**Background**

A rental firm hires out teaching robots to schools and weekend courses. It wants a self-balancing robot motorcycle: two wheels in line, driven from a phone, with open electronics that students can reprogram. It comes as a kit that the firm's technician builds once and then keeps in repair. The units fall over, hit walls and are handled by many people.

**Goals**

- Stand upright at a standstill, and recover by itself from a lean of 3°.
- Run at about 0.35 m/s on the level, climb a 20° slope, and turn round in an aisle 0.8 m wide.
- Run for one hour on a charge.
- Survive a head-on run into a wall at top speed, taken as 40 N rearward on the front axle.
- Survive repeated falls from standing onto a hard floor, with the electronics kept off the floor.
- Let the technician change the battery with one tool, and any broken part with hand tools.

**Constraints**

- Fit a carrying case of 250 × 100 × 165 mm inside, and weigh no more than 750 g.
- Use the firm's stock battery: three lithium polymer cells, 11.1 V, 0.45 Ah, 24 × 45 × 21 mm, with an RCY power plug. Its four-way XH balance plug must be reachable for charging without opening anything.
- Nothing that spins within reach of a finger may exceed 3,000 rpm.
- Indoor use on dry floors, up to 30 °C.
- 200 units a year, at a selling price of about €250.
- The maker is a small robot-kit workshop. It cannot pay for moulds or dies, and one person does all the bench work.

## Design

## What the bike has to hold

I size everything at the 750 g limit; my estimate for the finished bike is 670 g.

- **Lean:** with the centre of mass taken at 60 mm, a 3° lean needs 0.75 × 9.81 × 0.060 × sin 3° = 0.023 N m.
- **Slope:** on a 32.5 mm wheel radius, 20° needs 0.75 × 9.81 × sin 20° × 0.0325 = 0.082 N m at the rear wheel.
- **Wall:** 40 N at the front axle, which becomes a bending load on the steering.
- **Energy:** 11.1 V × 0.45 Ah = 5.0 Wh, so one hour allows 5 W on average.

## Main choices

| Question | Choice | Alternative | Why it loses |
|---|---|---|---|
| Balance at a standstill | Flywheel that is sped up and slowed down | Steering into the fall | Works only while the bike rolls |
| | | Tilting gyroscope | Adds a tilt motor, a pivot and a cable that moves |
| Flywheel size | 60 mm, standing out through both side plates | 28 mm, inside the frame | Inertia goes with the fourth power of diameter: 5% is left at equal thickness |
| Rear drive | Small gearmotor and 3:1 belt | Same motor straight on the wheel | 305 rpm gives 1.04 m/s, and only 0.03 N m |
| Steering | Servo behind the stem, with two links | Wheel on the servo's shaft | The shaft's plastic bearing would take the wall |
| Side plates | Printed | Milled aluminium | Too dear for a €250 bike, since pegs and bosses would have to be cut from thick plate |

## A flywheel that balances 750 g

The balance motor is a bought 42 mm brushless unit with driver and encoder, giving 0.025 N m continuously and 0.04 N m at peak. Both exceed 0.023 N m.

The flywheel is 4 mm stainless steel. Its rim, 60 mm outside and 40 mm inside, weighs 50 g, so its inertia is 0.05 × (0.03² + 0.02²) / 2 = 3.2 × 10⁻⁵ kg m². At 3,000 rpm it stores 0.010 N m s, or 0.25 s of peak torque. But there the motor's own voltage, 0.035 × 314 = 11.0 V, nearly cancels the pack's 11.1 V, so the firmware must keep the flywheel slow between leans. A full pack could push it past 3,000 rpm, so the firmware must cap the speed from the encoder. Students can rewrite that cap, so it protects no finger. Printed guards do: a hood on each side plate covers the part that stands out, and a floor between the plates closes the frame below the flywheel and behind it. The widest way in is the 5.5 mm between this floor and the gearmotor, too narrow for a finger. The hoods also keep carpet off the rim after a fall.

The motor hangs by its face on a cross wall. That wall is PETG, because it takes the motor's warmth.

## Steering that meets a wall

The stem runs in two flanged 4 × 9 × 4 mm bearings, 13.5 mm apart. The lower one sits 49.7 mm above the axle.

- Upper bearing: 40 × 49.7 / 13.5 = 147 N. Lower bearing: 187 N, against a static rating of about 225 N.
- Journal: 1,990 N mm / 6.2 mm³ = 320 MPa.
- The 3 mm waist, where it begins: 147 × 9.7 / 2.65 = 538 MPa. The notch at its 1 mm fillet adds about a quarter: 670 MPa.

The stem is therefore tempered 42CrMo4, which yields at 750 MPa or more. A plain M3 screw with a 2.4 mm core would see 1,470 MPa at the lower bearing.

The fork is a solid print, clamped between a steel collar and a key plate. At 0.25 N m the nut pulls with about 0.25 / (0.2 × 0.004) = 310 N. The full wall load puts 1.6 N m on this joint. With a collar 8 mm across, 310 N acting at its 4 mm radius would resist only 1.24 N m, and the joint would open briefly in the worst hit. The collar's flange is therefore 16 mm across: 310 N × 8 mm = 2.48 N m, which suffices as tightened. If friction and creep of the print take a third of the pull, 1.65 N m is left, only 3% above the load, so this loss must be measured before release. It is 2.5 mm thick: 310 N at its edge, 5 mm out from the nose, puts 1,550 / 10.4 = 150 MPa on a 10 mm width, well below the steel's yield.

The servo's crossbar and the steering arm carry their link pins alike, 19.5 mm to each side and 7 mm ahead, so the links form a parallelogram at 1:1. Turning the tyre on the spot takes about 3.7 N × 0.8 × 5 mm = 0.015 N m, and the servo gives 0.06 N m continuously. A lock of ±30° puts the front axle on a circle of 160 / sin 30° = 320 mm radius.

## Rear drive under the deck

The gearmotor lies across the frame, ahead of and above the rear axle. Through 20 and 60 teeth it gives 0.09 N m continuously and 102 rpm, or 0.35 m/s running free. Its mount slides 2 mm on pegs; a jack screw in the left plate sets the belt, and side screws then clamp the mount. The gearmotor's magnet disc spins at up to about 35,000 rpm on a full pack, but only a 1.2 mm gap leads to it, between its board and the right plate.

## Frame, falls and battery

Two 2.5 mm plates stand 30 mm apart. Pegs on them locate the tray, cross wall, servo mount and drive mount, so one person can build the frame on one plate lying flat. A ledge on each side, 96 mm over both, catches a fall together with the axle ends. It is a separate print on two screws, so a broken one is cheap to change. On a flat floor the flywheel's hoods then clear by about 2 mm; with 86 mm over both ledges, they would clear by less than 1 mm.

The battery lies in a tray 14.5 mm above the floor. One screw frees a door below it. Over a 20° crest the tray needs 80 × tan 10° = 14.1 mm; at 9.5 mm it would ground on any crest above about 14°. The whole frame sits high for this, with a collar 7.7 mm tall between the fork and the lower bearing. The balance plug is clipped in the left plate, 5 mm proud, ready for the charger.

## How the pieces are made

No mould pays at 200 a year, so plastic is printed and metal is cut from stock.

| Pieces | Material | Process | What it asks of the shape |
|---|---|---|---|
| Side plates, tray, door, deck, mounts | PLA | Printed | One flat face down; pegs and ribs upward |
| Ledges, guard floor | PLA | Printed on end | Section lies in the layers |
| Flywheel hoods | PLA | Printed flat | Flat face down; the 7 mm hollow is bridged |
| Cross wall | PETG | Printed on its side | Layers run along the bending |
| Fork, head block | PLA, solid | Printed, then drilled or reamed | Legs along the layers; bearing seats in line |
| Arm plates, crossbar, motor clamp, wheel pulley and keeper | PLA, solid | Printed flat | One flat face down; the crossbar's groove is bridged |
| Flywheel, key plate | Stainless steel 304 | Laser cut | Flat; the flywheel's bore and rim finished in one set-up |
| Stem | 42CrMo4 | Turned, milled | Hexagon bar stock |
| Collar, steering hub | 11SMnPb30 | Turned | Bores reamed |
| Flywheel hub, motor pulley, spacers, sleeves | Aluminium 6061-T6 | Turned; pulley teeth milled | Round bar |
| Carrier board | FR4 | Etched, soldered | Two layers |

The main bought parts are the 65 mm skate wheels with 608 bearings, motors, servo, belt, ball links, fasteners and electronic modules. The price decides on skate wheels and on a servo with plastic gears.

## Wiring

All three motors are fixed in the frame, so no cable crosses a moving joint. Their leads rise through the deck to keyed plugs on the board. The modules sit in sockets and pull out by hand. A 3 A fuse and an undervoltage cut-off guard the battery.

## Building and repairing it

The maker presses in the bearings, sets the inserts and solders the board. Then:

1. Set tray, motor unit, guard floor, servo, gearmotor and steering head on the right plate.
2. Add rear wheel, belt and left plate; pass the axle through and tension the belt.
3. Fit deck, flywheel hoods and ledges, then fork, arm and front wheel.
4. Fit the board, plug in the leads, centre the servo and fit the links.
5. Put in the battery from below.

## Check against the brief

| Target | Verdict |
|---|---|
| Case 250 × 100 × 165 mm | Met: 225 × 96 × 153 mm |
| 750 g | Estimated at 670 g; to be weighed |
| Stand, recover from 3° | Torque suffices while the flywheel is slow; to be tested |
| 0.35 m/s | Reached running free; to be tested under load |
| 20° slope | Torque met: 0.082 N m against 0.09 N m, and 0.32 N m at peak covers drag; the tray clears a sharp crest as drawn, with 14.5 mm against 14.1 mm; this gap and grip to be tested |
| 0.8 m aisle | Met: about 0.69 m over the front axle's end |
| One hour | 5.0 Wh / 4 W (estimated) = 1.25 h; to be tested |
| Wall, 40 N | Stem and bearings hold by calculation, the fork's joint while its nut keeps its pull; fork, its joint and head block to be tested; servo open, see below |
| Falls | To be tested; a flat floor can't touch the electronics, as the ledges reach 48 mm out and the board's leads 29 mm |
| Battery change, charging plug | Met: one screw; plug outside |
| Hand-tool repair | Met if spares come with their bearings, inserts and soldered parts fitted |
| 3,000 rpm | Met: no way in to the flywheel is wider than 5.5 mm, so no finger reaches it even if students lift the firmware's cap; cap to be tested |
| Stock battery | Met: 24 × 45 mm in a 25 × 46 mm well |
| Phone, reprogramming | Controller has a programming header; the Bluetooth module serves Android but not iPhones; if the firm uses those, the bike needs a Bluetooth Low Energy module instead |
| 30 °C | To be tested beside the balance motor |
| 200 a year, no moulds | No moulds: met; printing and bench hours for four bikes a week to be worked out |
| €250 | Not costed; served by prints, skate wheels, stock modules and the small servo |

These weak spots stay open:
- A wall hit 5 mm off the tyre's middle puts 0.20 N m on the servo, above its 0.18 N m stall. A stripped servo is replaced whole, but the bike should survive the hit: it needs a stronger servo with metal gears, or an overload clutch.
- The frame screws form their threads in plastic, which wears with repeated opening. Only the battery door and the belt's jack screw have brass inserts. If repeated opening strips the others in a trial, they need inserts too.

Three tests hold up the bike's release:

1. Falls, with the flywheel's guards and the ledges fitted.
2. The wall hit, with the stem's nut at 0.25 N m and the loss of its pull measured first.
3. Slope and lean.

design.py (build123d, millimetres) builds the pieces and their assembly, and ends with product, the parts list, where each made piece names the folder of its shop programs. Its other words: bodies: what moves as one, the first standing still; joins: how the copies of a body hold; joints: a tree, each at 0 in the pose drawn; holds_by: the pair that keeps a setting, or hand, or load; stops: copies that meet at the end of a range; loops: pins that close a linkage; couples: gears, screws, belts and cables; rolls: how it runs on the floor; cables: drawn only; order: each copy with the way it comes from, and how far; show: about six seconds of the product at work; along: threaded on before the wire is fixed; yearly: how many are made in a year; spec: the ratings, loads, sizes and flows of such a product; drives: what moves each axis; balances: it walks, flies, swims or balances. Part 1 of 3:

FILE: design.py
"""Self-balancing reaction-wheel motorcycle. x runs to the rider's left, y rearward from the front axle, z up from the floor."""

from math import acos, atan2, cos, degrees, dist, hypot, pi, radians, sin

from build123d import *


# ---- Axes
TYRE_D, WHEELBASE, RAKE = 65, 160, 4
AXLE_Z = TYRE_D / 2
REAR_AXLE = (WHEELBASE, AXLE_Z)
FLYWHEEL_Z = 62.5
STEER_LOCK = 30

# ---- Screw holes
M2_CLEAR, M3_CLEAR, M6_CLEAR = 2.4, 3.4, 6.4
PILOT, SMALL_PILOT = 2.3, 1.75  # for 2.9 and 2.2 mm thread-forming screws
BOSS = 7  # width of a bar that takes a frame screw
WASHER_T, M2_NUT_H, M3_NUT_H, M4_THIN_NUT_H = 1.6, 1.6, 2.4, 2
M3_POCKET = 5.8  # across the flats of a pocket that keys an M3 nut
INSERT_D, INSERT_L = 4, 4  # M3 heat-set insert
LEAD_IN = 0.4  # chamfer on printed pegs and at the mouths of printed holes
GRIP = 0.05  # interference in reamed and moulded seats and in contacts
PRINT_PLAY = 0.2  # round what drops into a printed pocket
LAYER = 0.2  # a hole in a printed bridge begins as a slot and then a square, each this deep

# ---- Side plates, as (y, z)
PLATE_T, HALF_IN = 2.5, 15
HALF_OUT = HALF_IN + PLATE_T
FRAME_TOP, FRAME_BOTTOM, BAY_Y = 97, 17.5, 37
NOSE_Y, CHIN, KNEE_Z = -5, (8, 81), 64
SHOULDER_Y, HEEL_Y, TAIL_R = 140.5, 138, 9.5
MOTOR_WINDOW_Y, MOTOR_WINDOW = 70.5, 34
SLOT_Y, SLOT_W, SLOT_H = 103, 7, 55
TOP_ROW_Z, TOP_ROW_Y, TOP_ROW_PITCH = 94, 88, 22
DECK_SCREWS = [(TOP_ROW_Y + k * TOP_ROW_PITCH, TOP_ROW_Z) for k in (-1, 1)]
TRAY_SCREW_Y, TRAY_SCREW_Z = (41, 93.5), (27.5, 35)
TRAY_SCREWS = [(y, z) for y in TRAY_SCREW_Y for z in TRAY_SCREW_Z]
BULKHEAD_SCREWS = [(TOP_ROW_Y, TOP_ROW_Z), (TRAY_SCREW_Y[1], 43.5)]
SERVO_MOUNT_SCREWS = [(31.5, 88), (44, 80)]
DRIVE_MOUNT_SCREW = (130, 78.5)
TENSION_TRAVEL = 2  # the drive mount slides this far to tension the belt

# ---- On the plates' inner faces: two pegs locate each cross piece, in a round hole and a slot
LOCATOR_D, LOCATOR_L, LOCATOR_PLAY, LOCATOR_SLOT = 3, 1.6, 0.2, 0.6
LOCATOR_HOLE_D, LOCATOR_HOLE_L = LOCATOR_D + LOCATOR_PLAY, LOCATOR_L + LOCATOR_PLAY
TRAY_PEGS, BULKHEAD_PEGS = [(50, 29), (84, 29)], [(TOP_ROW_Y, 88), (89.4, BULKHEAD_SCREWS[1][1])]
SERVO_MOUNT_PEGS, DRIVE_MOUNT_PEGS = [(y, 93) for y, _ in SERVO_MOUNT_SCREWS], [(119, 87.5), (130, 87.5)]
AXLE_BOSS_D, AXLE_RECESS = 15, 0.6  # a boss pilots the rear wheel's sleeve until the axle is in
DRIVE_MOUNT_REAR = DRIVE_MOUNT_SCREW[0] + 4
JACK_X, JACK_Z, JACK_LUG, JACK_LUG_L, JACK_L = 10.8, 79, 8.4, 6, 10  # the screw that tensions the belt
JACK_Y = DRIVE_MOUNT_REAR + TENSION_TRAVEL
CLIP_Y, CLIP_Z, CLIP_ARM, CLIP_SLIT, CLIP_BARB, CLIP_PRESS = 40.8, 53, 1.6, 1, 0.4, 0.2  # holds the charging plug
DECK_KEY = (2, 1.2)  # a ridge on the bulkhead locates the deck

# ---- Ledges
OVERALL_W, LEDGE_L, LEDGE_T, LEDGE_Z, LEDGE_FOOT_Z = 96, 29, 2.5, 86.5, 80.5
LEDGE_Y = TOP_ROW_Y - TOP_ROW_PITCH / 2
LEDGE_SCREWS = [DECK_SCREWS[0], BULKHEAD_SCREWS[0]]
GUARD_GAP, GUARD_WALL = 1.5, 1.5  # of the hoods round the flywheel
GUARD_FLOOR_SCREWS = [(SLOT_Y, 26), (112, 53)]
GUARD_SCREWS = [DECK_SCREWS[1], GUARD_FLOOR_SCREWS[0]]  # each hood shares these with the deck and the guard floor
PLAIN_SCREWS = [GUARD_FLOOR_SCREWS[1], BULKHEAD_SCREWS[1], *TRAY_SCREWS, *SERVO_MOUNT_SCREWS, DRIVE_MOUNT_SCREW]

# ---- Belly tray and battery
TRAY_END_Y, TRAY_Z, TRAY_LIP_Z, TRAY_WALL = 98, 14.5, 46, 2
TRAY_TOP_Z = 39.5
BATTERY, BATTERY_R, PAD, PAD_SQUEEZE, PAD_PITCH = (24, 45, 21), 2, (20, 10, 1.5), 0.5, 32
WELL, WELL_LEDGE = (BATTERY[0] + 1, BATTERY[1] + 1), 2
DOOR_NOSE_W, DOOR_TAIL_W, DOOR_TAIL_T, DOOR_SCREW_Y = 20, 9.6, 3.4, 94
BATTERY_Y = sum(TRAY_SCREW_Y) / 2
BATTERY_Z = TRAY_Z + TRAY_WALL + PAD[2] - PAD_SQUEEZE
WELL_FRONT, WELL_REAR = BATTERY_Y - WELL[1] / 2, BATTERY_Y + WELL[1] / 2

# ---- Balance motor and flywheel
MOTOR_D, MOTOR_FACE_Y, CAN_L, MOTOR_L = 42, 86.5, 14, 32.5
FLUTE_ANGLE, FLUTE_FLOOR = 17, 4
MOTOR_PCD, MOTOR_PILOT_D, SHAFT_D, SHAFT_L, SHAFT_FLAT = 28, 12, 6, 18, 2.5
STATOR_D, STATOR_Z, STATOR_L, TOWER_L, MOTOR_BEARING_D = 30, -16, 8, 17, 10
DRIVER_Z, DRIVER_T, MOTOR_PLUG_R = -26.5, 1.2, 23
BULKHEAD_T = 3
FLYWHEEL_D, FLYWHEEL_T, RIM_BORE = 60, 4, 40
SPOKES, SPOKE_W, WINDOW_ROOT_D, WINDOW_R = 8, 3, 24, 2
FLYWHEEL_Y = SLOT_Y - FLYWHEEL_T / 2
HUB_D, HUB_L, HUB_BORE, HUB_PCD, SPIGOT_D, SPIGOT_L, SPIGOT_PLAY = 22, 8, SHAFT_D, 16, 10, 3.5, 0.03
EDGE = 0.3  # chamfer on turned edges

# ---- Wheels: inline-skate standard, 24 mm hub for two 608 bearings
TYRE_W, TYRE_SHOULDER_D, CORE_D, CORE_W, WEB_W = 22, 44, 40, 21, 19.4
SKATE_HUB_D, SKATE_HUB_W = 24.4, 24
BEARING_BORE, BEARING_D, BEARING_W = 8, 22, 7
OVAL, OVAL_R, WHEEL_SLOT, WHEEL_WINDOWS, WHEEL_TURN = (5.8, 11.6), 15.5, (5.8, 2.8), 5, 12
SPACER_D, SPACER_BORE, SLEEVE_BORE, SLEEVE_FLANGE, SLEEVE_L, SLEEVE_PLAY = 11.5, 8.1, 6.1, 1.4, 10, 0.04
SEAM = (0.3, 0.15)  # the mould's parting line round the tread
SPACER_L = SKATE_HUB_W - 2 * BEARING_W

# ---- Steering; heights run up the steering axis from the front axle
FORK_IN = SKATE_HUB_W / 2 + SLEEVE_FLANGE
FORK_T, FORK_W, FORK_TOP, FORK_ARCH = 4, 17, 40, (7, 12)
HEAD_BEARING = dict(bore=4, d=9, w=4, flange_d=10.3, flange_t=1)  # F684ZZ
HEAD_BOTTOM, HEAD_H, HEAD_DEPTH, HEAD_WINDOW, HEAD_SCREW_PITCH = 48.7, 15.5, 15, (24, 11.1), 7.4
HEAD_MID = HEAD_BOTTOM + HEAD_H / 2
HEAD_SEAT_D, HEAD_SEAT_L, NUT_POCKET = HEAD_BEARING["d"] - 0.03, HEAD_BEARING["w"] - HEAD_BEARING["flange_t"], 0.8
HEAD_MOUTH, HEAD_BACK, TENON_L, TENON_PLAY = 1.5, 3, 1.3, 0.15
TENON_H = HEAD_H - 2 * HEAD_BACK
LOWER_BEARING_H = HEAD_BOTTOM - HEAD_BEARING["flange_t"]
UPPER_BEARING_H = HEAD_BOTTOM + HEAD_H + HEAD_BEARING["flange_t"]
STEM_WAIST, STEM_HEX, STEM_HEX_H = 3, 5.5, 1.8
STEM_D, STEM_FLAT, STEM_FILLET, STEM_TIP_H, STEM_TOP_H, STEM_END_PLAY = HEAD_BEARING["bore"] - 0.01, 1.5, 1, 33.5, 73, 0.2  # journals 4 g6
STEM_PITCH, STEM_CORNERS = 0.7, 1.2 * STEM_HEX  # M4; a circle just outside the hexagon's corners
STEM_SEAT_H = LOWER_BEARING_H + HEAD_BEARING["w"]  # the stem's origin; its own heights follow
STEM_TIP, STEM_TOP = STEM_TIP_H - STEM_SEAT_H, STEM_TOP_H - STEM_SEAT_H
STEM_MID_L = UPPER_BEARING_H - HEAD_BEARING["w"] - STEM_END_PLAY - STEM_SEAT_H
KEY_PLATE, KEY_PLATE_T, KEY_PLAY, KEY_H = (10, 13), 1.5, 0.1, FORK_TOP - FORK_T
KEY_POCKET = (KEY_PLATE[0] + PRINT_PLAY, KEY_PLATE[1] + 2 * LAYER)  # its sides key the plate; its ends, one of them a bridge, stand a layer clear
KEY_OVERRUN = 0.7  # the stem's flats run on past the key plate, so that it bears on the crown and never on their ends
STEM_THREAD_TOP, STEM_KEY_TOP, STEM_FLAT_FOOT = [h - STEM_SEAT_H for h in (KEY_H + 0.8, KEY_H + KEY_PLATE_T + KEY_OVERRUN, UPPER_BEARING_H + 0.8)]
COLLAR_D, COLLAR_T, COLLAR_NOSE_D, COLLAR_H = 16, 2.5, 6, LOWER_BEARING_H - FORK_TOP
BARREL_GAP = 0.5  # between the collar's barrel and the key plate, so that the nut clamps the thinnest printed crown too
CROWN_BORE, BARREL_D, BARREL_L, BARREL_LEAD, RING_FACE_D = 5.7, 5.65, FORK_T - KEY_PLATE_T - BARREL_GAP, 0.2, 5.2
ARM_H, ARM_T, BALL_L, ARM_DISC_D, ARM_FRONT, ARM_END = 70.5, 3, 4, 21.5, 12, 3.2
STEER_HUB_D, STEER_FLANGE_D, STEER_FLANGE_T, STEER_PCD = 9, 20, 2, 15
STEER_NOSE_L, STEER_BORE, STEER_SET_Z, STEER_SET_TURNS = 0.4, HEAD_BEARING["bore"], 3, (30, 150)
STEER_SETS = [Rot(0, 0, turn) * Location((STEER_HUB_D / 2, 0, STEER_SET_Z), (0, 90, 0)) for turn in STEER_SET_TURNS]
STEER_HUB_L = ARM_H + ARM_T - UPPER_BEARING_H
PIN_X, PIN_AHEAD = 19.5, 7  # arm and crossbar carry their pins alike, so that the two links form a parallelogram
BALL_D, EYE_D, EYE_T, ROD_END_L, ROD_L = 4.8, 6.6, 2.6, 12, 12  # M2 ball links; the rod stops short in both ends, so that a link can be set shorter or longer

# ---- Servo: 9 g standard, 23 x 12.2 body, lug holes 28 apart; heights from the top of its case
SERVO_Y, SERVO_Z = 32, 94
SERVO_BODY, SERVO_OFFSET, LUG_PITCH, LUG_L, LUG_Z, LUG_T = (12.2, 22.7, 22.7), 5.5, 28, 32.5, -4.3, 2.5
TOWER_D, TOWER_H, IDLER_D, IDLER_Y, SPLINE_D, SPLINE_TOP = 11.8, 4, 5.5, 6, 4.8, 7.2
HORN_Z, HORN_TOP, HORN_T, HORN_HUB_D, HORN_ARM, HORN_TIP_D = 4.3, 8.5, 1.5, 7, 14, 4  # the SG90's two-arm horn, 32 long
HORN_HOLE_D, HORN_HOLES, HORN_SCREW_X, HORN_SCREW_D, HORN_SCREW_HEAD = 1.3, (6, 8, 10, 12, 14), 10, 1.7, 3
CROSSBAR_T, CROSSBAR_POCKET, CROSSBAR_END_T = 2.2, 1, 3.5
CROSSBAR_Z = SERVO_Z + HORN_TOP - CROSSBAR_POCKET
SERVO_MOUNT_Y, CHEEK_Y, CHEEK_Z = (15, 55), (27, 47.5), 76
LUG_Y = [SERVO_Y + SERVO_OFFSET + k * LUG_PITCH / 2 for k in (-1, 1)]

# ---- Rear drive: N20 gearmotor and GT2 belt, 2 mm pitch
BELT_PITCH, BELT_L, BELT_W, BELT_BACK, PITCH_LINE, TOOTH_H, GROOVE_R = 2, 188, 3, 0.63, 0.254, 0.76, 0.6
MOTOR_TEETH, WHEEL_TEETH = 20, 60
BELT_X, DRIVE_Y = 11.5, 120.5
N20_W, N20_H, N20_GEARBOX_L, N20_L, N20_SHAFT_D, N20_SHAFT_L, N20_FLAT = 12, 10, 9, 24, 3, 10, 1
N20_FACE_X, ENCODER_T, ENCODER_TOP, MAGNET_D = 11, 0.8, 14, 9
PULLEY_X, PULLEY_TEETH_L, PULLEY_HUB_D, PULLEY_L, PULLEY_SET_Z, PULLEY_SINK_D = 11.3, 3.4, 14.5, 10.5, 7.8, 5.4
RING_L, RING_BORE, PEG_L, PEG_PLAY, KEEPER_D, KEEPER_T, KEEPER_POST_D = 4, 24.8, 12, 0.1, 37, 1.6, 5.2
CLAMP_X, CLAMP_W, CLAMP_L, CLAMP_PITCH, CLAMP_FLOOR, CLAMP_GAP, CRADLE = 3, 10, 23, 17.4, 2, 0.3, 2

# ---- Deck and boards
DECK_T, STANDOFF_H, STANDOFF_D, BOARD_T = 3, 7, 6, 1.6
POST_X, POST_Y, BOARD_MARGIN = 20.5, (43, 137), 3.3
DECK_Y = sum(POST_Y) / 2
DECK_SIZE = (2 * (POST_X + BOARD_MARGIN), POST_Y[1] - POST_Y[0] + 2 * BOARD_MARGIN)
POSTS = [(side * POST_X, y) for y in POST_Y for side in (-1, 1)]
DECK_TOP = FRAME_TOP + DECK_T
BOARD_Z = DECK_TOP + STANDOFF_H
BOARD_TOP = BOARD_Z + BOARD_T
PITCH, PIN, PIN_HOLE, SOCKET_H, STRIP_H, PIN_L, TAIL_L = 2.54, 0.64, 1, 8.5, 2.5, 6, 3  # 0.1 inch headers
SOCKET_TOP = BOARD_TOP + SOCKET_H
MODULE_Z = SOCKET_TOP + STRIP_H
CONTROLLER_AT, CONTROLLER, CONTROLLER_ROWS = (-11.7, 102.2), (22.6, 53), 6 * PITCH  # Blue Pill
RADIO_AT, RADIO, RADIO_T = (-12.2, 134.3), (15, 36), 1.2
SERVO_SUPPLY_AT, SERVO_SUPPLY, SERVO_SUPPLY_PINS = (-9, 59.8), (16, 29.5), (12.7, 22.86)
LOGIC_SUPPLY_AT, LOGIC_SUPPLY, LOGIC_SUPPLY_PINS = (10.8, 54.5), (22, 17), (17.78, 10.16)
IMU_AT, IMU, IMU_ROW = (9, 92), (15.6, 20.4), -6.4
SWITCH_AT, SWITCH, SWITCH_THROW, SWITCH_PITCH = (-20.2, 67.5), (6, 12.6, 5.5), 3, 3
DISPLAY_HEADER_AT = (-4.2, 42.8)
PH_PITCH, PH_DEPTH, PH_H, PH_BACK, PH_HOLE = 2, 7.6, 4.8, 1.35, 0.75  # JST PH side entry
BALANCE_PORT_AT, DRIVE_PORT_AT = (17.3, 74), (17.3, DRIVE_Y)
SERVO_PORT_AT = (2, 133.8)  # its mouth looks out over the rear edge
# The ways of each lead, in the order of its motor's own plug and of the carrier's socket
BALANCE_WAYS = ("+12V", "GND", "FLY_PWM", "FLY_DIR", "FLY_BRAKE", "+3V3", "FLY_A", "FLY_B")
DRIVE_WAYS = ("M1", "+3V3", "DRIVE_A", "DRIVE_B", "GND", "M2")
SERVO_WAYS = ("SERVO", "+5V_SERVO", "GND")
WIRE, POWER_WIRE = 0.9, 1.6
BATTERY_PADS = [(12, 43), (15, 43)]
TIE_AT, TIE_W, TIE_T, TIE_PITCH, TIE_HOLE = (6.4, 45.3), 2.5, 1, 4.4, 2.8  # a cable tie through the board
BATTERY_PAD_HOLE = 1.2
XH_PLUG, XH_PITCH = (12.3, 4.1, 7.5), 2.5
BATTERY_PLUG_AT = (10.5, 50.5, 60)
MOTOR_LEAD_Y = MOTOR_FACE_Y + DRIVER_Z - 1.7
ENCODER_LEAD_X = N20_FACE_X - N20_L + 1.8
DECK_SLOTS = [((0, 54.5), (29, 14)), ((ENCODER_LEAD_X + 1, DRIVE_Y + 1), (6, 15))]  # cable ways that pass the plugs

ON_BASE = (Align.CENTER, Align.CENTER, Align.MIN)
UNDER = (Align.CENTER, Align.CENTER, Align.MAX)
SIDES = (-1, 1)


# ---- Sizes that follow from the list above
def on_steering(ahead, height):
    """(y, z) of a point that lies ahead of the steering axis, at a height along it."""
    a = radians(RAKE)
    return height * sin(a) - ahead * cos(a), AXLE_Z + height * cos(a) + ahead * sin(a)


def tip_radius(teeth):
    return teeth * BELT_PITCH / (2 * pi) - PITCH_LINE


def belt_centres():
    """Centre distance at which the belt fits both pulleys."""
    straight = BELT_L - (WHEEL_TEETH + MOTOR_TEETH) * BELT_PITCH / 2
    step = 2 * (tip_radius(WHEEL_TEETH) - tip_radius(MOTOR_TEETH))
    return (straight + (straight ** 2 - 2 * step ** 2) ** 0.5) / 4


def row(centre, count, along, pitch=PITCH):
    """Places of a row of pins, along "x" or "y"."""
    steps = [(k - (count - 1) / 2) * pitch for k in range(count)]
    return [(centre[0] + s, centre[1]) if along == "x" else (centre[0], centre[1] + s) for s in steps]


def corners(centre, span):
    return [(centre[0] + i * span[0] / 2, centre[1] + j * span[1] / 2) for j in SIDES for i in SIDES]


HEAD_SCREWS = [on_steering(k * HEAD_SCREW_PITCH / 2, HEAD_MID) for k in SIDES]
DRIVE_Z = AXLE_Z + (belt_centres() ** 2 - (WHEELBASE - DRIVE_Y) ** 2) ** 0.5
ARM_PIN = on_steering(PIN_AHEAD, ARM_H + ARM_T + BALL_L / 2)
HORN_PIN = (SERVO_Y - PIN_AHEAD, CROSSBAR_Z + CROSSBAR_END_T + BALL_L / 2)
LINK_L = dist(ARM_PIN, HORN_PIN)
CONTROLLER_SOCKETS = [(CONTROLLER_AT[0] + k * CONTROLLER_ROWS / 2, CONTROLLER_AT[1]) for k in SIDES]
SERVO_SUPPLY_SOCKETS = corners(SERVO_SUPPLY_AT, SERVO_SUPPLY_PINS)
LOGIC_SUPPLY_SOCKETS = corners(LOGIC_SUPPLY_AT, LOGIC_SUPPLY_PINS)
IMU_SOCKET = (IMU_AT[0] + IMU_ROW, IMU_AT[1])
SERVO_PADS = row(SERVO_PORT_AT, 3, "x", PH_PITCH)[::-1]
TIE_HOLES = row(TIE_AT, 2, "x", TIE_PITCH)

# Where each printed frame piece has its origin
PLATE_AT = (0, *REAR_AXLE)
TRAY_AT = (0, BATTERY_Y, TRAY_Z)
BULKHEAD_AT = (0, MOTOR_FACE_Y, FLYWHEEL_Z)
DECK_AT = (0, DECK_Y, FRAME_TOP)
BOARD_AT = (0, DECK_Y, BOARD_Z)
SERVO_AT = (0, SERVO_Y, SERVO_Z)
DRIVE_AT = (0, DRIVE_Y, DRIVE_Z)
GUARD_AT = (0, SLOT_Y, FLYWHEEL_Z)


# ---- Sketch helpers
def elevation(origin, x=0):
    """A sketch plane at x, dimensioned in the frame's (y, z), for a piece that has its origin there."""
    return Plane((x - origin[0], -origin[1], -origin[2]), x_dir=(0, 1, 0), z_dir=(1, 0, 0))


def plan(origin, z):
    """A sketch plane at z, dimensioned in the frame's (x, y)."""
    return Plane((-origin[0], -origin[1], z - origin[2]))


def outward(side, x, y, z):
    """On the left (1) or the right (-1), x from the middle, with z pointing out."""
    return Location((side * x, y, z), (0, side * 90, 0))


def on_ends(origin, places):
    """Both ends of a cross piece that has its origin there, at places in the frame's (y, z)."""
    return [Pos(*[-v for v in origin]) * outward(side, HALF_IN, *at) for side in SIDES for at in places]


def peg_holes(origin, pegs, side, travel=0):
    """A round hole and a slot in line with it, on one end of a cross piece; with travel, two slots."""
    turn = degrees(atan2(pegs[1][1] - pegs[0][1], pegs[1][0] - pegs[0][0]))
    with BuildSketch(elevation(origin, side * HALF_IN), mode=Mode.PRIVATE) as holes:
        with Locations(*(pegs if travel else pegs[1:])):
            SlotCenterToCenter(travel or LOCATOR_SLOT, LOCATOR_HOLE_D, turn)
        with Locations(pegs[0]):
            Circle(LOCATOR_HOLE_D / 2)
    return holes.sketch


def span(u0, u1, v0, v1):
    """Corners of a rectangle."""
    return [(u0, v0), (u1, v0), (u1, v1), (u0, v1)]


def tangent(a, b):
    """Ends of the outer tangent from circle a to circle b, each (u, v, radius), going anticlockwise."""
    turn = atan2(b[1] - a[1], b[0] - a[0]) - acos((a[2] - b[2]) / dist(a[:2], b[:2]))
    return [(c[0] + c[2] * cos(turn), c[1] + c[2] * sin(turn)) for c in (a, b)]


def wrapped(*circles):
    """The face inside a band drawn anticlockwise round circles; radius 0 is a corner."""
    runs = [tangent(a, b) for a, b in zip(circles, circles[1:] + circles[:1])]
    with BuildSketch(mode=Mode.PRIVATE) as face:
        with BuildLine():
            for run, following in zip(runs, runs[1:] + runs[:1]):
                line = Line(*run)
                if dist(run[1], following[0]) > 1e-6:
                    TangentArc(run[1], following[0], tangent=line % 1)
        make_face()
    return face.sketch


def pulley_teeth(teeth):
    with BuildSketch(mode=Mode.PRIVATE) as face:
        Circle(tip_radius(teeth))
        with PolarLocations(tip_radius(teeth) - TOOTH_H + GROOVE_R, teeth):
            Circle(GROOVE_R, mode=Mode.SUBTRACT)
    return face.sketch


def turned(*profile):
    """A half section (radius, z), ready to be revolved about z."""
    with BuildSketch(Plane.XZ, mode=Mode.PRIVATE) as half:
        Polygon(*profile, align=None)
    return half.sketch


# ---- Frame
def side_plate_outline():
    with BuildSketch(elevation(PLATE_AT), mode=Mode.PRIVATE) as outline:
        add(wrapped((NOSE_Y, FRAME_TOP, 0), (NOSE_Y, CHIN[1], 0), (*CHIN, 0), (BAY_Y, KNEE_Z, 0), (BAY_Y, FRAME_BOTTOM, 0),
                    (HEEL_Y, FRAME_BOTTOM, 0), (*REAR_AXLE, TAIL_R), (SHOULDER_Y, FRAME_TOP, 0)))
        with Locations((MOTOR_WINDOW_Y, FLYWHEEL_Z)):
            Rectangle(MOTOR_WINDOW, MOTOR_WINDOW, mode=Mode.SUBTRACT)
        with Locations((SLOT_Y, FLYWHEEL_Z)):
            Rectangle(SLOT_W, SLOT_H, mode=Mode.SUBTRACT)
        with Locations(*PLAIN_SCREWS[:-1], *LEDGE_SCREWS, *GUARD_SCREWS, *HEAD_SCREWS):
            Circle(M3_CLEAR / 2, mode=Mode.SUBTRACT)
        with Locations(DRIVE_MOUNT_SCREW):
            SlotCenterToCenter(TENSION_TRAVEL, M3_CLEAR, mode=Mode.SUBTRACT)
        with Locations(REAR_AXLE):
            Circle(M6_CLEAR / 2, mode=Mode.SUBTRACT)
    return outline.sketch


def side_plate(side):
    """What both plates share. x runs from 0 to the plate's thickness."""
    face, inward, boss = PLATE_T * (side < 0), (-side, 0, 0), HALF_IN - FORK_IN + AXLE_RECESS
    with BuildPart(mode=Mode.PRIVATE) as plate:
        extrude(side_plate_outline(), PLATE_T, dir=(1, 0, 0))
        with BuildSketch(elevation(PLATE_AT, face)):
            with Locations(*TRAY_PEGS, *BULKHEAD_PEGS, *SERVO_MOUNT_PEGS, *DRIVE_MOUNT_PEGS):
                Circle(LOCATOR_D / 2)
        extrude(amount=LOCATOR_L, dir=inward)
        chamfer(plate.edges().group_by(Axis.X)[0 if side > 0 else -1], LEAD_IN)
        with BuildSketch(elevation(PLATE_AT, face)):  # mortise for the head block's tenon
            with Locations(on_steering(-(HEAD_DEPTH + HEAD_BACK) / 2, HEAD_MID)):
                Rectangle(HEAD_BACK + TENON_PLAY, TENON_H + TENON_PLAY, -RAKE)
        extrude(amount=TENON_L + PRINT_PLAY, dir=(side, 0, 0), mode=Mode.SUBTRACT)
        with Locations(Location((face - side * boss, 0, 0), (0, -side * 90, 0))):
            Cylinder(AXLE_BOSS_D / 2, boss, align=UNDER)
            CounterBoreHole(M6_CLEAR / 2, (SPACER_D + PRINT_PLAY) / 2, AXLE_RECESS, boss)
    return plate.part


def charging_clip():
    """A notch in the bay's edge. A slit frees a crooked finger, whose barb snaps over the plug's corner and presses it home."""
    length, depth, _ = XH_PLUG
    back, foot, top = CLIP_Y + depth / 2, CLIP_Z - length / 2, CLIP_Z + length / 2 + PRINT_PLAY
    root, barb = CLIP_Y - depth / 2 + PRINT_PLAY + CLIP_PRESS, CLIP_BARB + PRINT_PLAY
    slit_y, slit_z = back + CLIP_ARM, top + CLIP_ARM
    with BuildSketch(elevation(PLATE_AT), mode=Mode.PRIVATE) as clip:
        Polygon(*span(BAY_Y, back, foot, top), align=None)
        Polygon(*span(BAY_Y, slit_y + CLIP_SLIT, slit_z, slit_z + CLIP_SLIT), align=None)
        Polygon(*span(slit_y, slit_y + CLIP_SLIT, foot, slit_z), align=None)
        Polygon((BAY_Y, top), (root - barb, top - barb), (root, top), align=None, mode=Mode.SUBTRACT)
    return clip.sketch


def make_right_side_plate():
    with BuildPart() as plate:
        add(side_plate(-1))
        with BuildSketch(elevation(PLATE_AT, PLATE_T)):  # room for the encoder's magnet
            with Locations((DRIVE_Y, DRIVE_Z)):
                SlotCenterToCenter(TENSION_TRAVEL, MAGNET_D + 2)
        extrude(amount=-1.3, mode=Mode.SUBTRACT)
    return plate.part


def make_left_side_plate():
    with BuildPart() as plate:
        add(side_plate(1))
        with BuildSketch(elevation(PLATE_AT)):  # the motor pulley's hub stands through the plate
            with Locations((DRIVE_Y, DRIVE_Z)):
                SlotCenterToCenter(TENSION_TRAVEL, PULLEY_HUB_D + 2)
            with Locations((FLYWHEEL_Y - HUB_L / 4, FLYWHEEL_Z)):  # a key reaches the flywheel's set screw here, with the hood off
                SlotCenterToCenter(HUB_L / 2, 3)
        extrude(amount=PLATE_T, mode=Mode.SUBTRACT)
        extrude(charging_clip(), PLATE_T, dir=(1, 0, 0), mode=Mode.SUBTRACT)
        with Locations(Location((JACK_X - HALF_IN, JACK_Y - WHEELBASE, JACK_Z - AXLE_Z), (90, 0, 0))):  # lug of the jack screw
            Box(JACK_LUG, JACK_LUG, JACK_LUG_L, align=UNDER)
            CounterBoreHole(M3_CLEAR / 2, INSERT_D / 2, INSERT_L, JACK_LUG_L)
    return plate.part


def make_ledge():
    """Fall guard. Origin: on the side plate, midway between its screws."""
    reach, under = OVERALL_W / 2 - HALF_OUT, LEDGE_Z - TOP_ROW_Z
    with BuildPart() as ledge:
        with BuildSketch(Plane.XZ) as tee:
            Polygon(*span(0, LEDGE_T, LEDGE_FOOT_Z - TOP_ROW_Z, FRAME_TOP - TOP_ROW_Z), align=None)
            Polygon(*span(0, reach, under, under + LEDGE_T), align=None)
            roots = tee.vertices().group_by(Axis.X)[1].sort_by(Axis.Y)
            fillet(roots[1], 3.5)
            fillet(roots[2], 2)
        extrude(amount=LEDGE_L / 2, both=True)
        with BuildSketch(Plane.YZ):
            with GridLocations(TOP_ROW_PITCH, 0, 2, 1):
                Circle(M3_CLEAR / 2)
        extrude(amount=LEDGE_T, mode=Mode.SUBTRACT)
    return ledge.part


def make_flywheel_guard(side):
    """Hood over the part of the flywheel that stands out of one side plate. Origin: on the plate, abreast of the flywheel's middle."""
    half, rim = SLOT_W / 2 + GUARD_WALL, FLYWHEEL_D / 2 + GUARD_GAP
    (deck_y, deck_z), (_, foot_z) = GUARD_SCREWS
    with BuildPart() as guard:
        with BuildSketch(elevation(GUARD_AT)):
            Polygon(*span(SLOT_Y - half, SLOT_Y + half, foot_z - BOSS / 2, FRAME_TOP), align=None)
            Polygon(*span(SLOT_Y - half, deck_y + BOSS / 2, deck_z - BOSS / 2, FRAME_TOP), align=None)
            with Locations(*GUARD_SCREWS):
                Circle(M3_CLEAR / 2, mode=Mode.SUBTRACT)
        extrude(amount=LEDGE_T, dir=(side, 0, 0))
        with BuildSketch(Plane.XZ):
            with Locations((-side * HALF_OUT, 0)):
                Circle(rim + GUARD_WALL)
            Polygon(*span(*sorted((0, side * FLYWHEEL_D)), -FLYWHEEL_D, FLYWHEEL_D), align=None, mode=Mode.INTERSECT)
        extrude(amount=half, both=True)
        with BuildSketch(Plane.XZ):  # room for the flywheel
            with Locations((-side * HALF_OUT, 0)):
                Circle(rim)
        extrude(amount=SLOT_W / 2, both=True, mode=Mode.SUBTRACT)
    return guard.part


def make_guard_floor():
    """Closes the frame below the flywheel and behind it."""
    (foot_y, foot_z), (rear_y, rear_z) = GUARD_FLOOR_SCREWS
    wall = rear_y - BOSS / 2
    with BuildPart() as floor:
        with BuildSketch(elevation(GUARD_AT)):
            Polygon(*span(foot_y - BOSS / 2, wall + 2, foot_z - BOSS / 2, foot_z + BOSS / 2), align=None)
            Polygon(*span(wall, wall + 2, foot_z - BOSS / 2, rear_z + BOSS / 2), align=None)
            Polygon(*span(wall, rear_y + BOSS / 2, rear_z - BOSS / 2, rear_z + BOSS / 2), align=None)
            with Locations(*GUARD_FLOOR_SCREWS):
                Circle(PILOT / 2, mode=Mode.SUBTRACT)
        extrude(amount=HALF_IN, both=True)
        with Locations(*on_ends(GUARD_AT, GUARD_FLOOR_SCREWS)):
            CounterSinkHole(PILOT / 2, PILOT / 2 + LEAD_IN, 1, 90)
    return floor.part


def make_belly_tray():
    """Its well is open below. The pack's rounded shoulders bear on two sloping ledges, which centre it."""
    half, height = WELL[0] / 2, TRAY_TOP_Z - TRAY_Z
    slope = BATTERY_Z + BATTERY[2] - TRAY_Z + BATTERY[0] / 2 - half - (2 - 2 ** 0.5) * BATTERY_R
    well = [(half, 0), (half, slope), (half - WELL_LEDGE, slope + WELL_LEDGE), (half - WELL_LEDGE, height)]
    sill = TRAY_Z + PRINT_PLAY
    with BuildPart() as tray:
        with BuildSketch(elevation(TRAY_AT)):
            Polygon(*span(BAY_Y, TRAY_END_Y, TRAY_Z, TRAY_TOP_Z), align=None)
            Polygon(*span(BAY_Y, BAY_Y + TRAY_WALL, TRAY_Z, TRAY_LIP_Z), align=None)
            with Locations(*TRAY_SCREWS):
                Circle(PILOT / 2, mode=Mode.SUBTRACT)
        extrude(amount=HALF_IN, both=True)
        with BuildSketch(Plane.XZ):  # battery well
            Polygon(*well, *[(-x, z) for x, z in well[::-1]], align=None)
        extrude(amount=WELL[1] / 2, both=True, mode=Mode.SUBTRACT)
        with BuildSketch(elevation(TRAY_AT)):  # groove for the door's nose
            Polygon((WELL_FRONT, sill), (WELL_FRONT, sill + 2 * TRAY_WALL), (WELL_FRONT - TRAY_WALL, sill + TRAY_WALL), align=None)
        extrude(amount=DOOR_NOSE_W / 2 + PRINT_PLAY, both=True, mode=Mode.SUBTRACT)
        with BuildSketch(elevation(TRAY_AT)):  # rebate for its tail
            Polygon(*span(WELL_REAR, TRAY_END_Y, TRAY_Z, TRAY_Z + DOOR_TAIL_T), align=None)
        extrude(amount=DOOR_TAIL_W / 2 + PRINT_PLAY, both=True, mode=Mode.SUBTRACT)
        with Locations(Location((0, DOOR_SCREW_Y - BATTERY_Y, DOOR_TAIL_T), (180, 0, 0))):
            CounterBoreHole(M3_CLEAR / 2, INSERT_D / 2, INSERT_L, INSERT_L + 2)
            Box(DOOR_TAIL_W + 2 * PRINT_PLAY, INSERT_D, LAYER, align=UNDER, mode=Mode.SUBTRACT)
            Box(INSERT_D, INSERT_D, 2 * LAYER, align=UNDER, mode=Mode.SUBTRACT)
        with Locations(*on_ends(TRAY_AT, TRAY_SCREWS)):
            CounterSinkHole(PILOT / 2, PILOT / 2 + LEAD_IN, 1, 90)
        for side in SIDES:
            extrude(peg_holes(TRAY_AT, TRAY_PEGS, side), HALF_IN - half, dir=(-side, 0, 0), mode=Mode.SUBTRACT)
    return tray.part


def make_battery_door():
    """Flush in the tray's floor: its nose hooks in at the front and one screw holds its tail. With it off, the pack drops out."""
    front, top = WELL_FRONT + PRINT_PLAY, TRAY_Z + TRAY_WALL
    with BuildPart() as door:
        with BuildSketch():
            RectangleRounded(WELL[0] - 2 * PRINT_PLAY, WELL[1] - 2 * PRINT_PLAY, 1)
        extrude(amount=TRAY_WALL)
        with BuildSketch(elevation(TRAY_AT)):
            Polygon((front, TRAY_Z), (front, top), (front - 1, top + 0.8), (front - TRAY_WALL, top), align=None)
        extrude(amount=DOOR_NOSE_W / 2, both=True)
        with BuildSketch(elevation(TRAY_AT)):
            Polygon(*span(WELL_REAR - 1, WELL_REAR, TRAY_Z, top), align=None)
            Polygon(*span(WELL_REAR, TRAY_END_Y, TRAY_Z, TRAY_Z + DOOR_TAIL_T), align=None)
        extrude(amount=DOOR_TAIL_W / 2, both=True)
        with Locations(Location((0, DOOR_SCREW_Y - BATTERY_Y, 0), (180, 0, 0))):  # ISO 10642 M3
            CounterSinkHole(M3_CLEAR / 2, 3.36, DOOR_TAIL_T, 90)
    return door.part


def make_bulkhead():
    """Carries the balance motor by its face."""
    (top_y, top_z), (foot_y, foot_z) = BULKHEAD_SCREWS
    with BuildPart() as bulkhead:
        with BuildSketch(elevation(BULKHEAD_AT)) as section:
            Polygon(*span(MOTOR_FACE_Y, MOTOR_FACE_Y + BULKHEAD_T, foot_z, top_z), align=None)
            Polygon(*span(top_y - BOSS / 2, top_y + BOSS / 2, BULKHEAD_PEGS[0][1] - LOCATOR_D, FRAME_TOP), align=None)
            Polygon(*span(top_y - DECK_KEY[0] / 2, top_y + DECK_KEY[0] / 2, FRAME_TOP, FRAME_TOP + DECK_KEY[1]), align=None)
            chamfer(section.vertices().group_by(Axis.Y)[-1], LEAD_IN)
            Polygon(*span(MOTOR_FACE_Y, foot_y + BOSS / 2, foot_z - BOSS / 2, foot_z + BOSS / 2), align=None)
            fillet(section.vertices().sort_by_distance((MOTOR_FACE_Y + BULKHEAD_T, foot_z + BOSS / 2, 0))[0], 2)
            with Locations(*BULKHEAD_SCREWS):
                Circle(PILOT / 2, mode=Mode.SUBTRACT)
        extrude(amount=HALF_IN, both=True)
        with BuildSketch(Plane.XZ):
            Circle(MOTOR_PILOT_D / 2 + 0.15)
            with PolarLocations(MOTOR_PCD / 2, 3, 90):
                Circle(M3_CLEAR / 2)
        extrude(amount=-BULKHEAD_T, mode=Mode.SUBTRACT)
        with Locations(*on_ends(BULKHEAD_AT, BULKHEAD_SCREWS)):
            CounterSinkHole(PILOT / 2, PILOT / 2 + LEAD_IN, 1, 90)
        for side in SIDES:
            extrude(peg_holes(BULKHEAD_AT, BULKHEAD_PEGS, side), LOCATOR_HOLE_L, dir=(-side, 0, 0), mode=Mode.SUBTRACT)
    return bulkhead.part


def make_deck():
    with BuildPart() as deck:
        with BuildSketch(plan(DECK_AT, FRAME_TOP)):
            with Locations((0, DECK_Y)):
                RectangleRounded(*DECK_SIZE, 1)
            with Locations(*POSTS):
                Circle(M3_CLEAR / 2, mode=Mode.SUBTRACT)
            for centre, size in DECK_SLOTS:
                with Locations(centre):
                    RectangleRounded(*size, 1.5, mode=Mode.SUBTRACT)
            with Locations((0, SERVO_Y + IDLER_Y)):  # clears the servo's gear cover
                Circle(IDLER_D / 2 + 0.7, mode=Mode.SUBTRACT)
        extrude(amount=DECK_T)
        with BuildSketch(elevation(DECK_AT)):  # two ribs take the frame screws
            for y, z in DECK_SCREWS:
                Polygon(*span(y - BOSS / 2, y + BOSS / 2, z - BOSS / 2, FRAME_TOP), align=None)
            with Locations(*DECK_SCREWS):
                Circle(PILOT / 2, mode=Mode.SUBTRACT)
        extrude(amount=HALF_IN, both=True)
        with Locations((0, TOP_ROW_Y - DECK_Y)):  # groove for the bulkhead's ridge
            Box(2 * (HALF_IN + LOCATOR_SLOT), DECK_KEY[0] + LOCATOR_PLAY, DECK_KEY[1] + LOCATOR_PLAY, align=ON_BASE, mode=Mode.SUBTRACT)
        with Locations(*on_ends(DECK_AT, DECK_SCREWS)):
            CounterSinkHole(PILOT / 2, PILOT / 2 + LEAD_IN, 1, 90)
    return deck.part


def make_servo_mount():
    """The servo hangs under its top by the lugs, between two cheeks."""
    width, length, _ = SERVO_BODY
    with BuildPart() as mount:
        with BuildSketch(elevation(SERVO_AT)):
            Polygon(*span(SERVO_MOUNT_Y[0], CHEEK_Y[1], SERVO_Z + 0.3, FRAME_TOP), align=None)
            Polygon((CHEEK_Y[0], FRAME_TOP), (CHEEK_Y[0], 84), (CHEEK_Y[1] - BOSS, CHEEK_Z), (CHEEK_Y[1], CHEEK_Z), (CHEEK_Y[1], FRAME_TOP), align=None)
            with Locations(*SERVO_MOUNT_SCREWS):
                Circle(PILOT / 2, mode=Mode.SUBTRACT)
        extrude(amount=HALF_IN, both=True)
        with BuildSketch(plan(SERVO_AT, FRAME_TOP)):  # seats of the lugs
            Polygon(*span(-width / 2 - 0.3, width / 2 + 0.3, LUG_Y[0] - 3.5, SERVO_MOUNT_Y[1]), align=None)
        extrude(amount=SERVO_Z + LUG_Z - FRAME_TOP)
        with Locations((0, SERVO_OFFSET, 0.3)):
            Box(width + 0.6, length + 0.4, 30, align=UNDER, mode=Mode.SUBTRACT)
        with BuildSketch():
            Circle(TOWER_D / 2 + 0.15)
            with Locations((0, IDLER_Y)):
                Circle(IDLER_D / 2 + 0.25)
        extrude(amount=TOWER_H, mode=Mode.SUBTRACT)
        with Locations(plan(SERVO_AT, FRAME_TOP)):
            with Locations(*[(0, y) for y in LUG_Y]):
                Hole(M2_CLEAR / 2)
        with Locations(*on_ends(SERVO_AT, SERVO_MOUNT_SCREWS)):
            CounterSinkHole(PILOT / 2, PILOT / 2 + LEAD_IN, 1, 90)
        for side in SIDES:
            extrude(peg_holes(SERVO_AT, SERVO_MOUNT_PEGS, side), LOCATOR_HOLE_L, dir=(-side, 0, 0), mode=Mode.SUBTRACT)
    return mount.part


def make_drive_mount():
    """Cradle of the gearmotor. It slides on two pegs a side, which keep it from turning."""
    seat, front, rear = DRIVE_Z + N20_H / 2 - CRADLE, DRIVE_Y - CLAMP_L / 2, DRIVE_MOUNT_REAR
    neck = DECK_SCREWS[1][0] + BOSS / 2 + TENSION_TRAVEL / 2 + 0.5
    lead_x, lead_y, belt_x = ENCODER_LEAD_X + 3.5, DRIVE_Y + N20_W / 2 + 0.5, N20_FACE_X - 0.5
    with BuildPart() as mount:
        with BuildSketch(elevation(DRIVE_AT)):
            Polygon((front, seat), (rear, seat), (rear, FRAME_TOP), (neck, FRAME_TOP), (neck, 84), (front, 78), align=None)
            with Locations(DRIVE_MOUNT_SCREW):
                Circle(PILOT / 2, mode=Mode.SUBTRACT)
        extrude(amount=HALF_IN, both=True)
        with BuildSketch(Plane.YZ):  # seat of the motor's can
            Circle(N20_W / 2 + PRINT_PLAY)
            Rectangle(2 * N20_W, N20_H, mode=Mode.INTERSECT)
        extrude(amount=HALF_IN, both=True, mode=Mode.SUBTRACT)
        with BuildSketch(Plane.YZ.offset(N20_FACE_X - N20_GEARBOX_L)):  # seat of the gearbox, whose corners stop on the step
            Rectangle(N20_W + 2 * PRINT_PLAY, N20_H)
        extrude(amount=HALF_IN, mode=Mode.SUBTRACT)
        with BuildSketch(elevation(DRIVE_AT, lead_x)):  # lightening window, gabled to print without support
            with Locations((DRIVE_Y + 1, FRAME_TOP - 3)):
                Polygon((-4, 0), (-4, -9), (-1, -13), (1, -13), (4, -9), (4, 0), align=None)
        extrude(amount=belt_x - lead_x, mode=Mode.SUBTRACT)
        with BuildSketch(plan(DRIVE_AT, seat)):  # way for the encoder
            Polygon(*span(-HALF_IN, lead_x, front, lead_y), align=None)
        extrude(amount=DRIVE_Z + ENCODER_TOP + 2 - seat, mode=Mode.SUBTRACT)
        with BuildSketch(plan(DRIVE_AT, seat)):  # way for its lead
            Polygon(*span(LOCATOR_HOLE_L - HALF_IN, lead_x, front, lead_y), align=None)
        extrude(amount=FRAME_TOP - seat, mode=Mode.SUBTRACT)
        with BuildSketch(plan(DRIVE_AT, seat)):  # way for the belt
            Polygon(*span(belt_x, HALF_IN, front, rear), align=None)
        extrude(amount=5.3, mode=Mode.SUBTRACT)
        with BuildSketch(plan(DRIVE_AT, seat)):
            with Locations(*row((CLAMP_X, DRIVE_Y), 2, "y", CLAMP_PITCH)):
                Circle(SMALL_PILOT / 2)
        extrude(amount=6.6, mode=Mode.SUBTRACT)
        with Locations(*on_ends(DRIVE_AT, [DRIVE_MOUNT_SCREW])):
            CounterSinkHole(PILOT / 2, PILOT / 2 + LEAD_IN, 1, 90)
        for side in SIDES:
            extrude(peg_holes(DRIVE_AT, DRIVE_MOUNT_PEGS, side, TENSION_TRAVEL), LOCATOR_HOLE_L, dir=(-side, 0, 0), mode=Mode.SUBTRACT)
    return mount.part


def make_motor_clamp():
    """Squeezes the gearmotor's flats into the cradle."""
    with BuildPart() as clamp:
        with BuildSketch(Plane.YZ):
            Polygon(*span(-CLAMP_L / 2, CLAMP_L / 2, -N20_H / 2 - CLAMP_FLOOR, N20_H / 2 - CRADLE - CLAMP_GAP), align=None)
            Rectangle(N20_W + 2 * PRINT_PLAY, N20_H, mode=Mode.SUBTRACT)
        extrude(amount=CLAMP_W / 2, both=True)
        with GridLocations(0, CLAMP_PITCH, 1, 2):
            Hole(M2_CLEAR / 2)
    return clamp.part


# ---- Steering
def make_head_block():
    """A box that is open to the front. Its back wall stiffens both bearing seats, and runs out into a tenon on each side, which sets the rake."""
    front, rear, top = -HEAD_DEPTH / 2, HEAD_DEPTH / 2, HEAD_H / 2
    with BuildPart() as block:
        with BuildSketch(Plane.YZ):
            Polygon((front, -top), (rear, -top), (rear + HEAD_BACK, -TENON_H / 2), (rear + HEAD_BACK, TENON_H / 2), (rear, top), (front, top), align=None)
        extrude(amount=HALF_IN, both=True)
        with Locations((0, rear + HEAD_BACK / 2)):
            Box(2 * (HALF_IN + TENON_L), HEAD_BACK, TENON_H)
        chamfer([e for e in block.edges() if abs(e.center().X) > HALF_IN + TENON_L - 0.1], EDGE)
        with BuildSketch(Plane.XZ.offset(-front)):
            RectangleRounded(*HEAD_WINDOW, 2.6)
        extrude(amount=-HEAD_MOUTH, mode=Mode.SUBTRACT)
        with BuildSketch(Plane.XZ):  # behind the mouth, floor and roof are as thick as the bearings' seats are long
            RectangleRounded(HEAD_WINDOW[0], HEAD_H - 2 * HEAD_SEAT_L, 2.6)
        extrude(amount=HEAD_DEPTH / 2, both=True, mode=Mode.SUBTRACT)
        Hole(HEAD_SEAT_D / 2)
        chamfer([e for e in block.edges().filter_by(GeomType.CIRCLE) if abs(e.center().Z) > top - 0.1], EDGE)
        with BuildSketch(Plane.YZ):  # pockets keep the nuts from turning
            with GridLocations(HEAD_SCREW_PITCH, 0, 2, 1):
                RegularPolygon(M3_POCKET / 2, 6, major_radius=False, rotation=30)
        extrude(amount=HEAD_WINDOW[0] / 2 + NUT_POCKET, both=True, mode=Mode.SUBTRACT)
        with Locations(Plane.YZ):
            with GridLocations(HEAD_SCREW_PITCH, 0, 2, 1):
                Hole(M3_CLEAR / 2)
    return block.part


def make_fork():
    """Origin: the middle of the axle; z is the steering axis."""
    crown, (arch_w, arch_h) = FORK_TOP - FORK_T, FORK_ARCH
    with BuildPart() as fork:
        with BuildSketch(Plane.YZ):
            Polygon(*span(-FORK_W / 2, FORK_W / 2, 0, FORK_TOP), align=None)
            Circle(FORK_W / 2)
            Circle(M6_CLEAR / 2, mode=Mode.SUBTRACT)
        extrude(amount=FORK_IN + FORK_T, both=True)
        with BuildSketch(Plane.XZ):
            Polygon(*span(-FORK_IN, FORK_IN, -FORK_W, crown - arch_h), align=None)
            Polygon(*span(arch_w - FORK_IN, FORK_IN - arch_w, 0, crown), align=None)
            with Locations(*row((0, crown - arch_h), 2, "x", 2 * (FORK_IN - arch_w))):
                Ellipse(arch_w, arch_h)
        extrude(amount=FORK_W, both=True, mode=Mode.SUBTRACT)
        with BuildSketch(Plane.XZ):  # lead-in for the wheel
            Polygon((-FORK_IN, 1 - FORK_W / 2), (-FORK_IN - 1, -FORK_W / 2), (FORK_IN + 1, -FORK_W / 2), (FORK_IN, 1 - FORK_W / 2), align=None)
        extrude(amount=FORK_W, both=True, mode=Mode.SUBTRACT)
        with BuildSketch(Plane.XY.offset(crown)):  # pocket of the key plate
            RectangleRounded(*KEY_POCKET, 1)
        extrude(amount=KEY_PLATE_T, mode=Mode.SUBTRACT)
        with Locations((0, 0, FORK_TOP)):
            CounterSinkHole(CROWN_BORE / 2, CROWN_BORE / 2 + 0.2, FORK_T, 90)
    return fork.part


def make_stem():
    """Turned from tempered hexagon bar that yields at 750 MPa or more. Origin: the shoulder on the lower bearing."""
    r, waist, corner, face = STEM_D / 2, STEM_WAIST / 2, STEM_CORNERS / 2, RING_FACE_D / 2
    upper, rise = STEM_MID_L - STEM_HEX_H, (corner - face) / 2
    with BuildPart() as stem:
        with BuildSketch():
            RegularPolygon(STEM_HEX / 2, 6, major_radius=False)
        extrude(amount=STEM_TOP, both=True)
        with BuildSketch(Plane.XZ) as half:  # journals for the bearings and the hub, and M4 at the tip
            Polygon((0, STEM_TIP), (r - LEAD_IN, STEM_TIP), (r, STEM_TIP + LEAD_IN), (r, 0), (face, 0), (corner, rise), (corner, STEM_HEX_H), (waist, STEM_HEX_H), (waist, upper), (corner, upper),
                    (corner, STEM_MID_L - rise), (face, STEM_MID_L), (r, STEM_MID_L), (r, STEM_TOP - EDGE), (r - EDGE, STEM_TOP), (0, STEM_TOP), align=None)
            fillet([v for v in half.vertices() if abs(v.X - waist) < 0.01], STEM_FILLET)
        revolve(axis=Axis.Z, mode=Mode.INTERSECT)
        with BuildSketch(Plane.XY.offset(STEM_KEY_TOP)):  # two flats for the key plate
            with PolarLocations(STEM_FLAT + 1, 2, 90):
                Rectangle(2, STEM_D)
        extrude(amount=STEM_TIP, mode=Mode.SUBTRACT)
        with BuildSketch(Plane.XY.offset(STEM_FLAT_FOOT)):  # a flat for each of the hub's set screws
            with Locations(*[Rot(0, 0, turn) * Pos(STEM_FLAT + 1, 0) for turn in STEER_SET_TURNS]):
                Rectangle(2, STEM_D)
        extrude(amount=STEM_TOP, mode=Mode.SUBTRACT)
    return stem.part


def make_stem_collar():
    """Its barrel centres the fork's crown. The stem's nut, tightened to 0.25 N m and locked, clamps the crown between its flange and the key plate. Origin: under the flange."""
    bore, barrel, flange, nose, top = STEER_BORE / 2, BARREL_D / 2, COLLAR_D / 2, COLLAR_NOSE_D / 2, COLLAR_H
    with BuildPart() as collar:
        revolve(turned((bore, -BARREL_L), (barrel - BARREL_LEAD, -BARREL_L), (barrel, BARREL_LEAD - BARREL_L), (barrel, 0), (flange, 0), (flange, COLLAR_T), (nose, COLLAR_T),
                       (nose, top - nose + RING_FACE_D / 2), (RING_FACE_D / 2, top), (bore, top)), Axis.Z)
    return collar.part


def key_outline():
    with BuildSketch(mode=Mode.PRIVATE) as outline:
        RectangleRounded(*KEY_PLATE, 1.5)
    return outline.sketch


def key_slot():
    with BuildSketch(mode=Mode.PRIVATE) as slot:
        Circle((STEER_BORE + KEY_PLAY) / 2)
        Rectangle(2 * STEER_BORE, 2 * STEM_FLAT + KEY_PLAY, mode=Mode.INTERSECT)
    return slot.sketch


def make_key_plate():
    """Sits on the stem's flats and in the crown's pocket: it turns the fork, and spreads the wheel's knocks over the crown.."""
    with BuildPart() as plate:
        with BuildSketch():
            add(key_outline())
            add(key_slot(), mode=Mode.SUBTRACT)
        extrude(amount=KEY_PLATE_T)
    return plate.part


def make_steering_hub():
    """Its nose is laid on the upper bearing's inner ring, which takes up the end play; two set screws then lock it on the stem's flats. Origin: the nose."""
    top, r, flange = STEER_HUB_L + STEER_FLANGE_T, STEER_HUB_D / 2, STEER_FLANGE_D / 2
    with BuildPart() as hub:
        revolve(turned((STEER_BORE / 2, 0), (RING_FACE_D / 2, 0), (RING_FACE_D / 2 + STEER_NOSE_L, STEER_NOSE_L), (r - EDGE, STEER_NOSE_L), (r, STEER_NOSE_L + EDGE),
                       (r, STEER_HUB_L), (flange, STEER_HUB_L), (flange, top - EDGE), (flange - EDGE, top), (STEER_BORE / 2, top)), Axis.Z)
        with Locations((0, 0, top)):
            with PolarLocations(STEER_PCD / 2, 4):
                Hole(M2_CLEAR / 2, STEER_FLANGE_T)
        with Locations(*STEER_SETS):  # two M3 set screws
            Hole(1.5, r)
    return hub.part


def make_steering_arm():
    """One of the two plates that hold the link balls between their ends."""
    front, end = -ARM_FRONT, PIN_X + ARM_END
    with BuildPart() as arm:
        with BuildSketch():
            Polygon((-end, front), (end, front), (end, ARM_END - PIN_AHEAD), (0, ARM_END), (-end, ARM_END - PIN_AHEAD), align=None)
            fillet([v for v in vertices() if abs(v.X) > PIN_X], 1.5)
            Circle(ARM_DISC_D / 2)
            Circle(STEER_HUB_D / 2 + 0.15, mode=Mode.SUBTRACT)
            with PolarLocations(STEER_PCD / 2, 4):
                Circle(M2_CLEAR / 2, mode=Mode.SUBTRACT)
            with Locations(*row((0, -PIN_AHEAD), 2, "x", 2 * PIN_X)):
                Circle(1.1, mode=Mode.SUBTRACT)
        extrude(amount=ARM_T)
    return arm.part

def horn_outline(play=0):
    tip = HORN_TIP_D / 2 + play
    return wrapped((-HORN_ARM, 0, tip), (0, 0, HORN_HUB_D / 2 + play), (HORN_ARM, 0, tip), (0, 0, HORN_HUB_D / 2 + play))


def make_servo_crossbar():
    """Keyed on the servo's horn by a groove that is open at both ends, and screwed to its arms.
    Its ends are swept forward like the steering arm's, so that two links don't bind."""
    pins, screws = row((0, -PIN_AHEAD), 2, "x", 2 * PIN_X), row((0, 0), 2, "x", 2 * HORN_SCREW_X)
    with BuildPart() as bar:
        with BuildSketch():
            add(wrapped((*pins[0], 3), (*pins[1], 3), (*screws[1], 3.9), (0, 0, 5.1), (*screws[0], 3.9)))
        extrude(amount=CROSSBAR_T)
        with Locations(*pins):
            Cylinder(2.5, CROSSBAR_END_T, align=ON_BASE)
            Hole(1.1)
        with BuildSketch() as groove:
            add(horn_outline(PRINT_PLAY / 2))
            for side in SIDES:
                Polygon(*span(*sorted((side * (HORN_SCREW_X + 2), side * PIN_X)), -(HORN_TIP_D + PRINT_PLAY) / 2, HORN_HUB_D), align=None)
        extrude(amount=CROSSBAR_POCKET, mode=Mode.SUBTRACT)
        for depth, across in ((LAYER, 2 * HORN_HUB_D), (2 * LAYER, M2_CLEAR)):
            with BuildSketch(Plane.XY.offset(CROSSBAR_POCKET)):
                with Locations((0, 0), *screws):
                    Rectangle(M2_CLEAR, across)
                add(groove.sketch, mode=Mode.INTERSECT)
            extrude(amount=depth, mode=Mode.SUBTRACT)
        Hole(M2_CLEAR / 2)
        with Locations(*[(*at, CROSSBAR_T) for at in screws]):
            CounterSinkHole(HORN_SCREW_D / 2 + 0.15, HORN_SCREW_HEAD / 2, CROSSBAR_T, 90)
    return bar.part


def make_rod_end():
    """Origin: the middle of the ball; the shank runs along x."""
    with BuildPart() as end:
        with BuildSketch():
            Circle(EYE_D / 2)
            Polygon(*span(0, ROD_END_L - 4, -1.8, 1.8), align=None)
        extrude(amount=EYE_T / 2, both=True)
        with BuildSketch(Plane.YZ.offset(EYE_D / 2)):
            Circle(1.4)
        with BuildSketch(Plane.YZ.offset(ROD_END_L - 4)):
            Circle(1.7)
        loft()
        with BuildSketch(Plane.YZ.offset(ROD_END_L)):
            RegularPolygon(2, 6, major_radius=False)
        extrude(amount=-4)
        Sphere(BALL_D / 2 + 0.02, mode=Mode.SUBTRACT)
        with Locations(Plane.YZ.offset(ROD_END_L)):
            Hole(1, 6)
    return end.part


def make_link_ball():
    with BuildPart() as ball:
        Sphere(BALL_D / 2)
        Cylinder(1.65, BALL_L)
        Box(BALL_D + 1, BALL_D + 1, BALL_L, mode=Mode.INTERSECT)
        Hole(1.05)
    return ball.part


def make_link_rod():
    with BuildPart() as rod:
        Cylinder(1, ROD_L, align=UNDER)
    return rod.part


def make_servo_case():
    with BuildPart() as case:
        with Locations((0, SERVO_OFFSET)):
            Box(*SERVO_BODY, align=UNDER)
        fillet(case.edges().filter_by(Axis.Z), 0.8)
        with BuildSketch(Plane.XY.offset(LUG_Z)):
            with Locations((0, SERVO_OFFSET)):
                RectangleRounded(SERVO_BODY[0], LUG_L, 1)
                with GridLocations(0, LUG_PITCH, 1, 2):
                    Circle(1.1, mode=Mode.SUBTRACT)
        extrude(amount=-LUG_T)
        with BuildSketch():
            Circle(TOWER_D / 2)
            with Locations((0, IDLER_Y)):
                Circle(IDLER_D / 2)
        extrude(amount=TOWER_H)
        with Locations((0, 0, TOWER_H)):
            Hole(SPLINE_D / 2 + 0.03, 2 * TOWER_H)
    return case.part


def spline_outline(d=SPLINE_D):
    """The servo's 20-tooth output spline."""
    with BuildSketch(mode=Mode.PRIVATE) as face:
        Polygon(*[((d / 2 - 0.2 * (k % 2)) * cos(k * pi / 20), (d / 2 - 0.2 * (k % 2)) * sin(k * pi / 20)) for k in range(40)], align=None)
    return face.sketch


def make_servo_output():
    with BuildPart() as output:
        Cylinder(SPLINE_D / 2, 2 * TOWER_H)
        extrude(spline_outline(), SPLINE_TOP, dir=(0, 0, 1))
        with Locations((0, 0, SPLINE_TOP)):
            Hole(SMALL_PILOT / 2, 6)
    return output.part
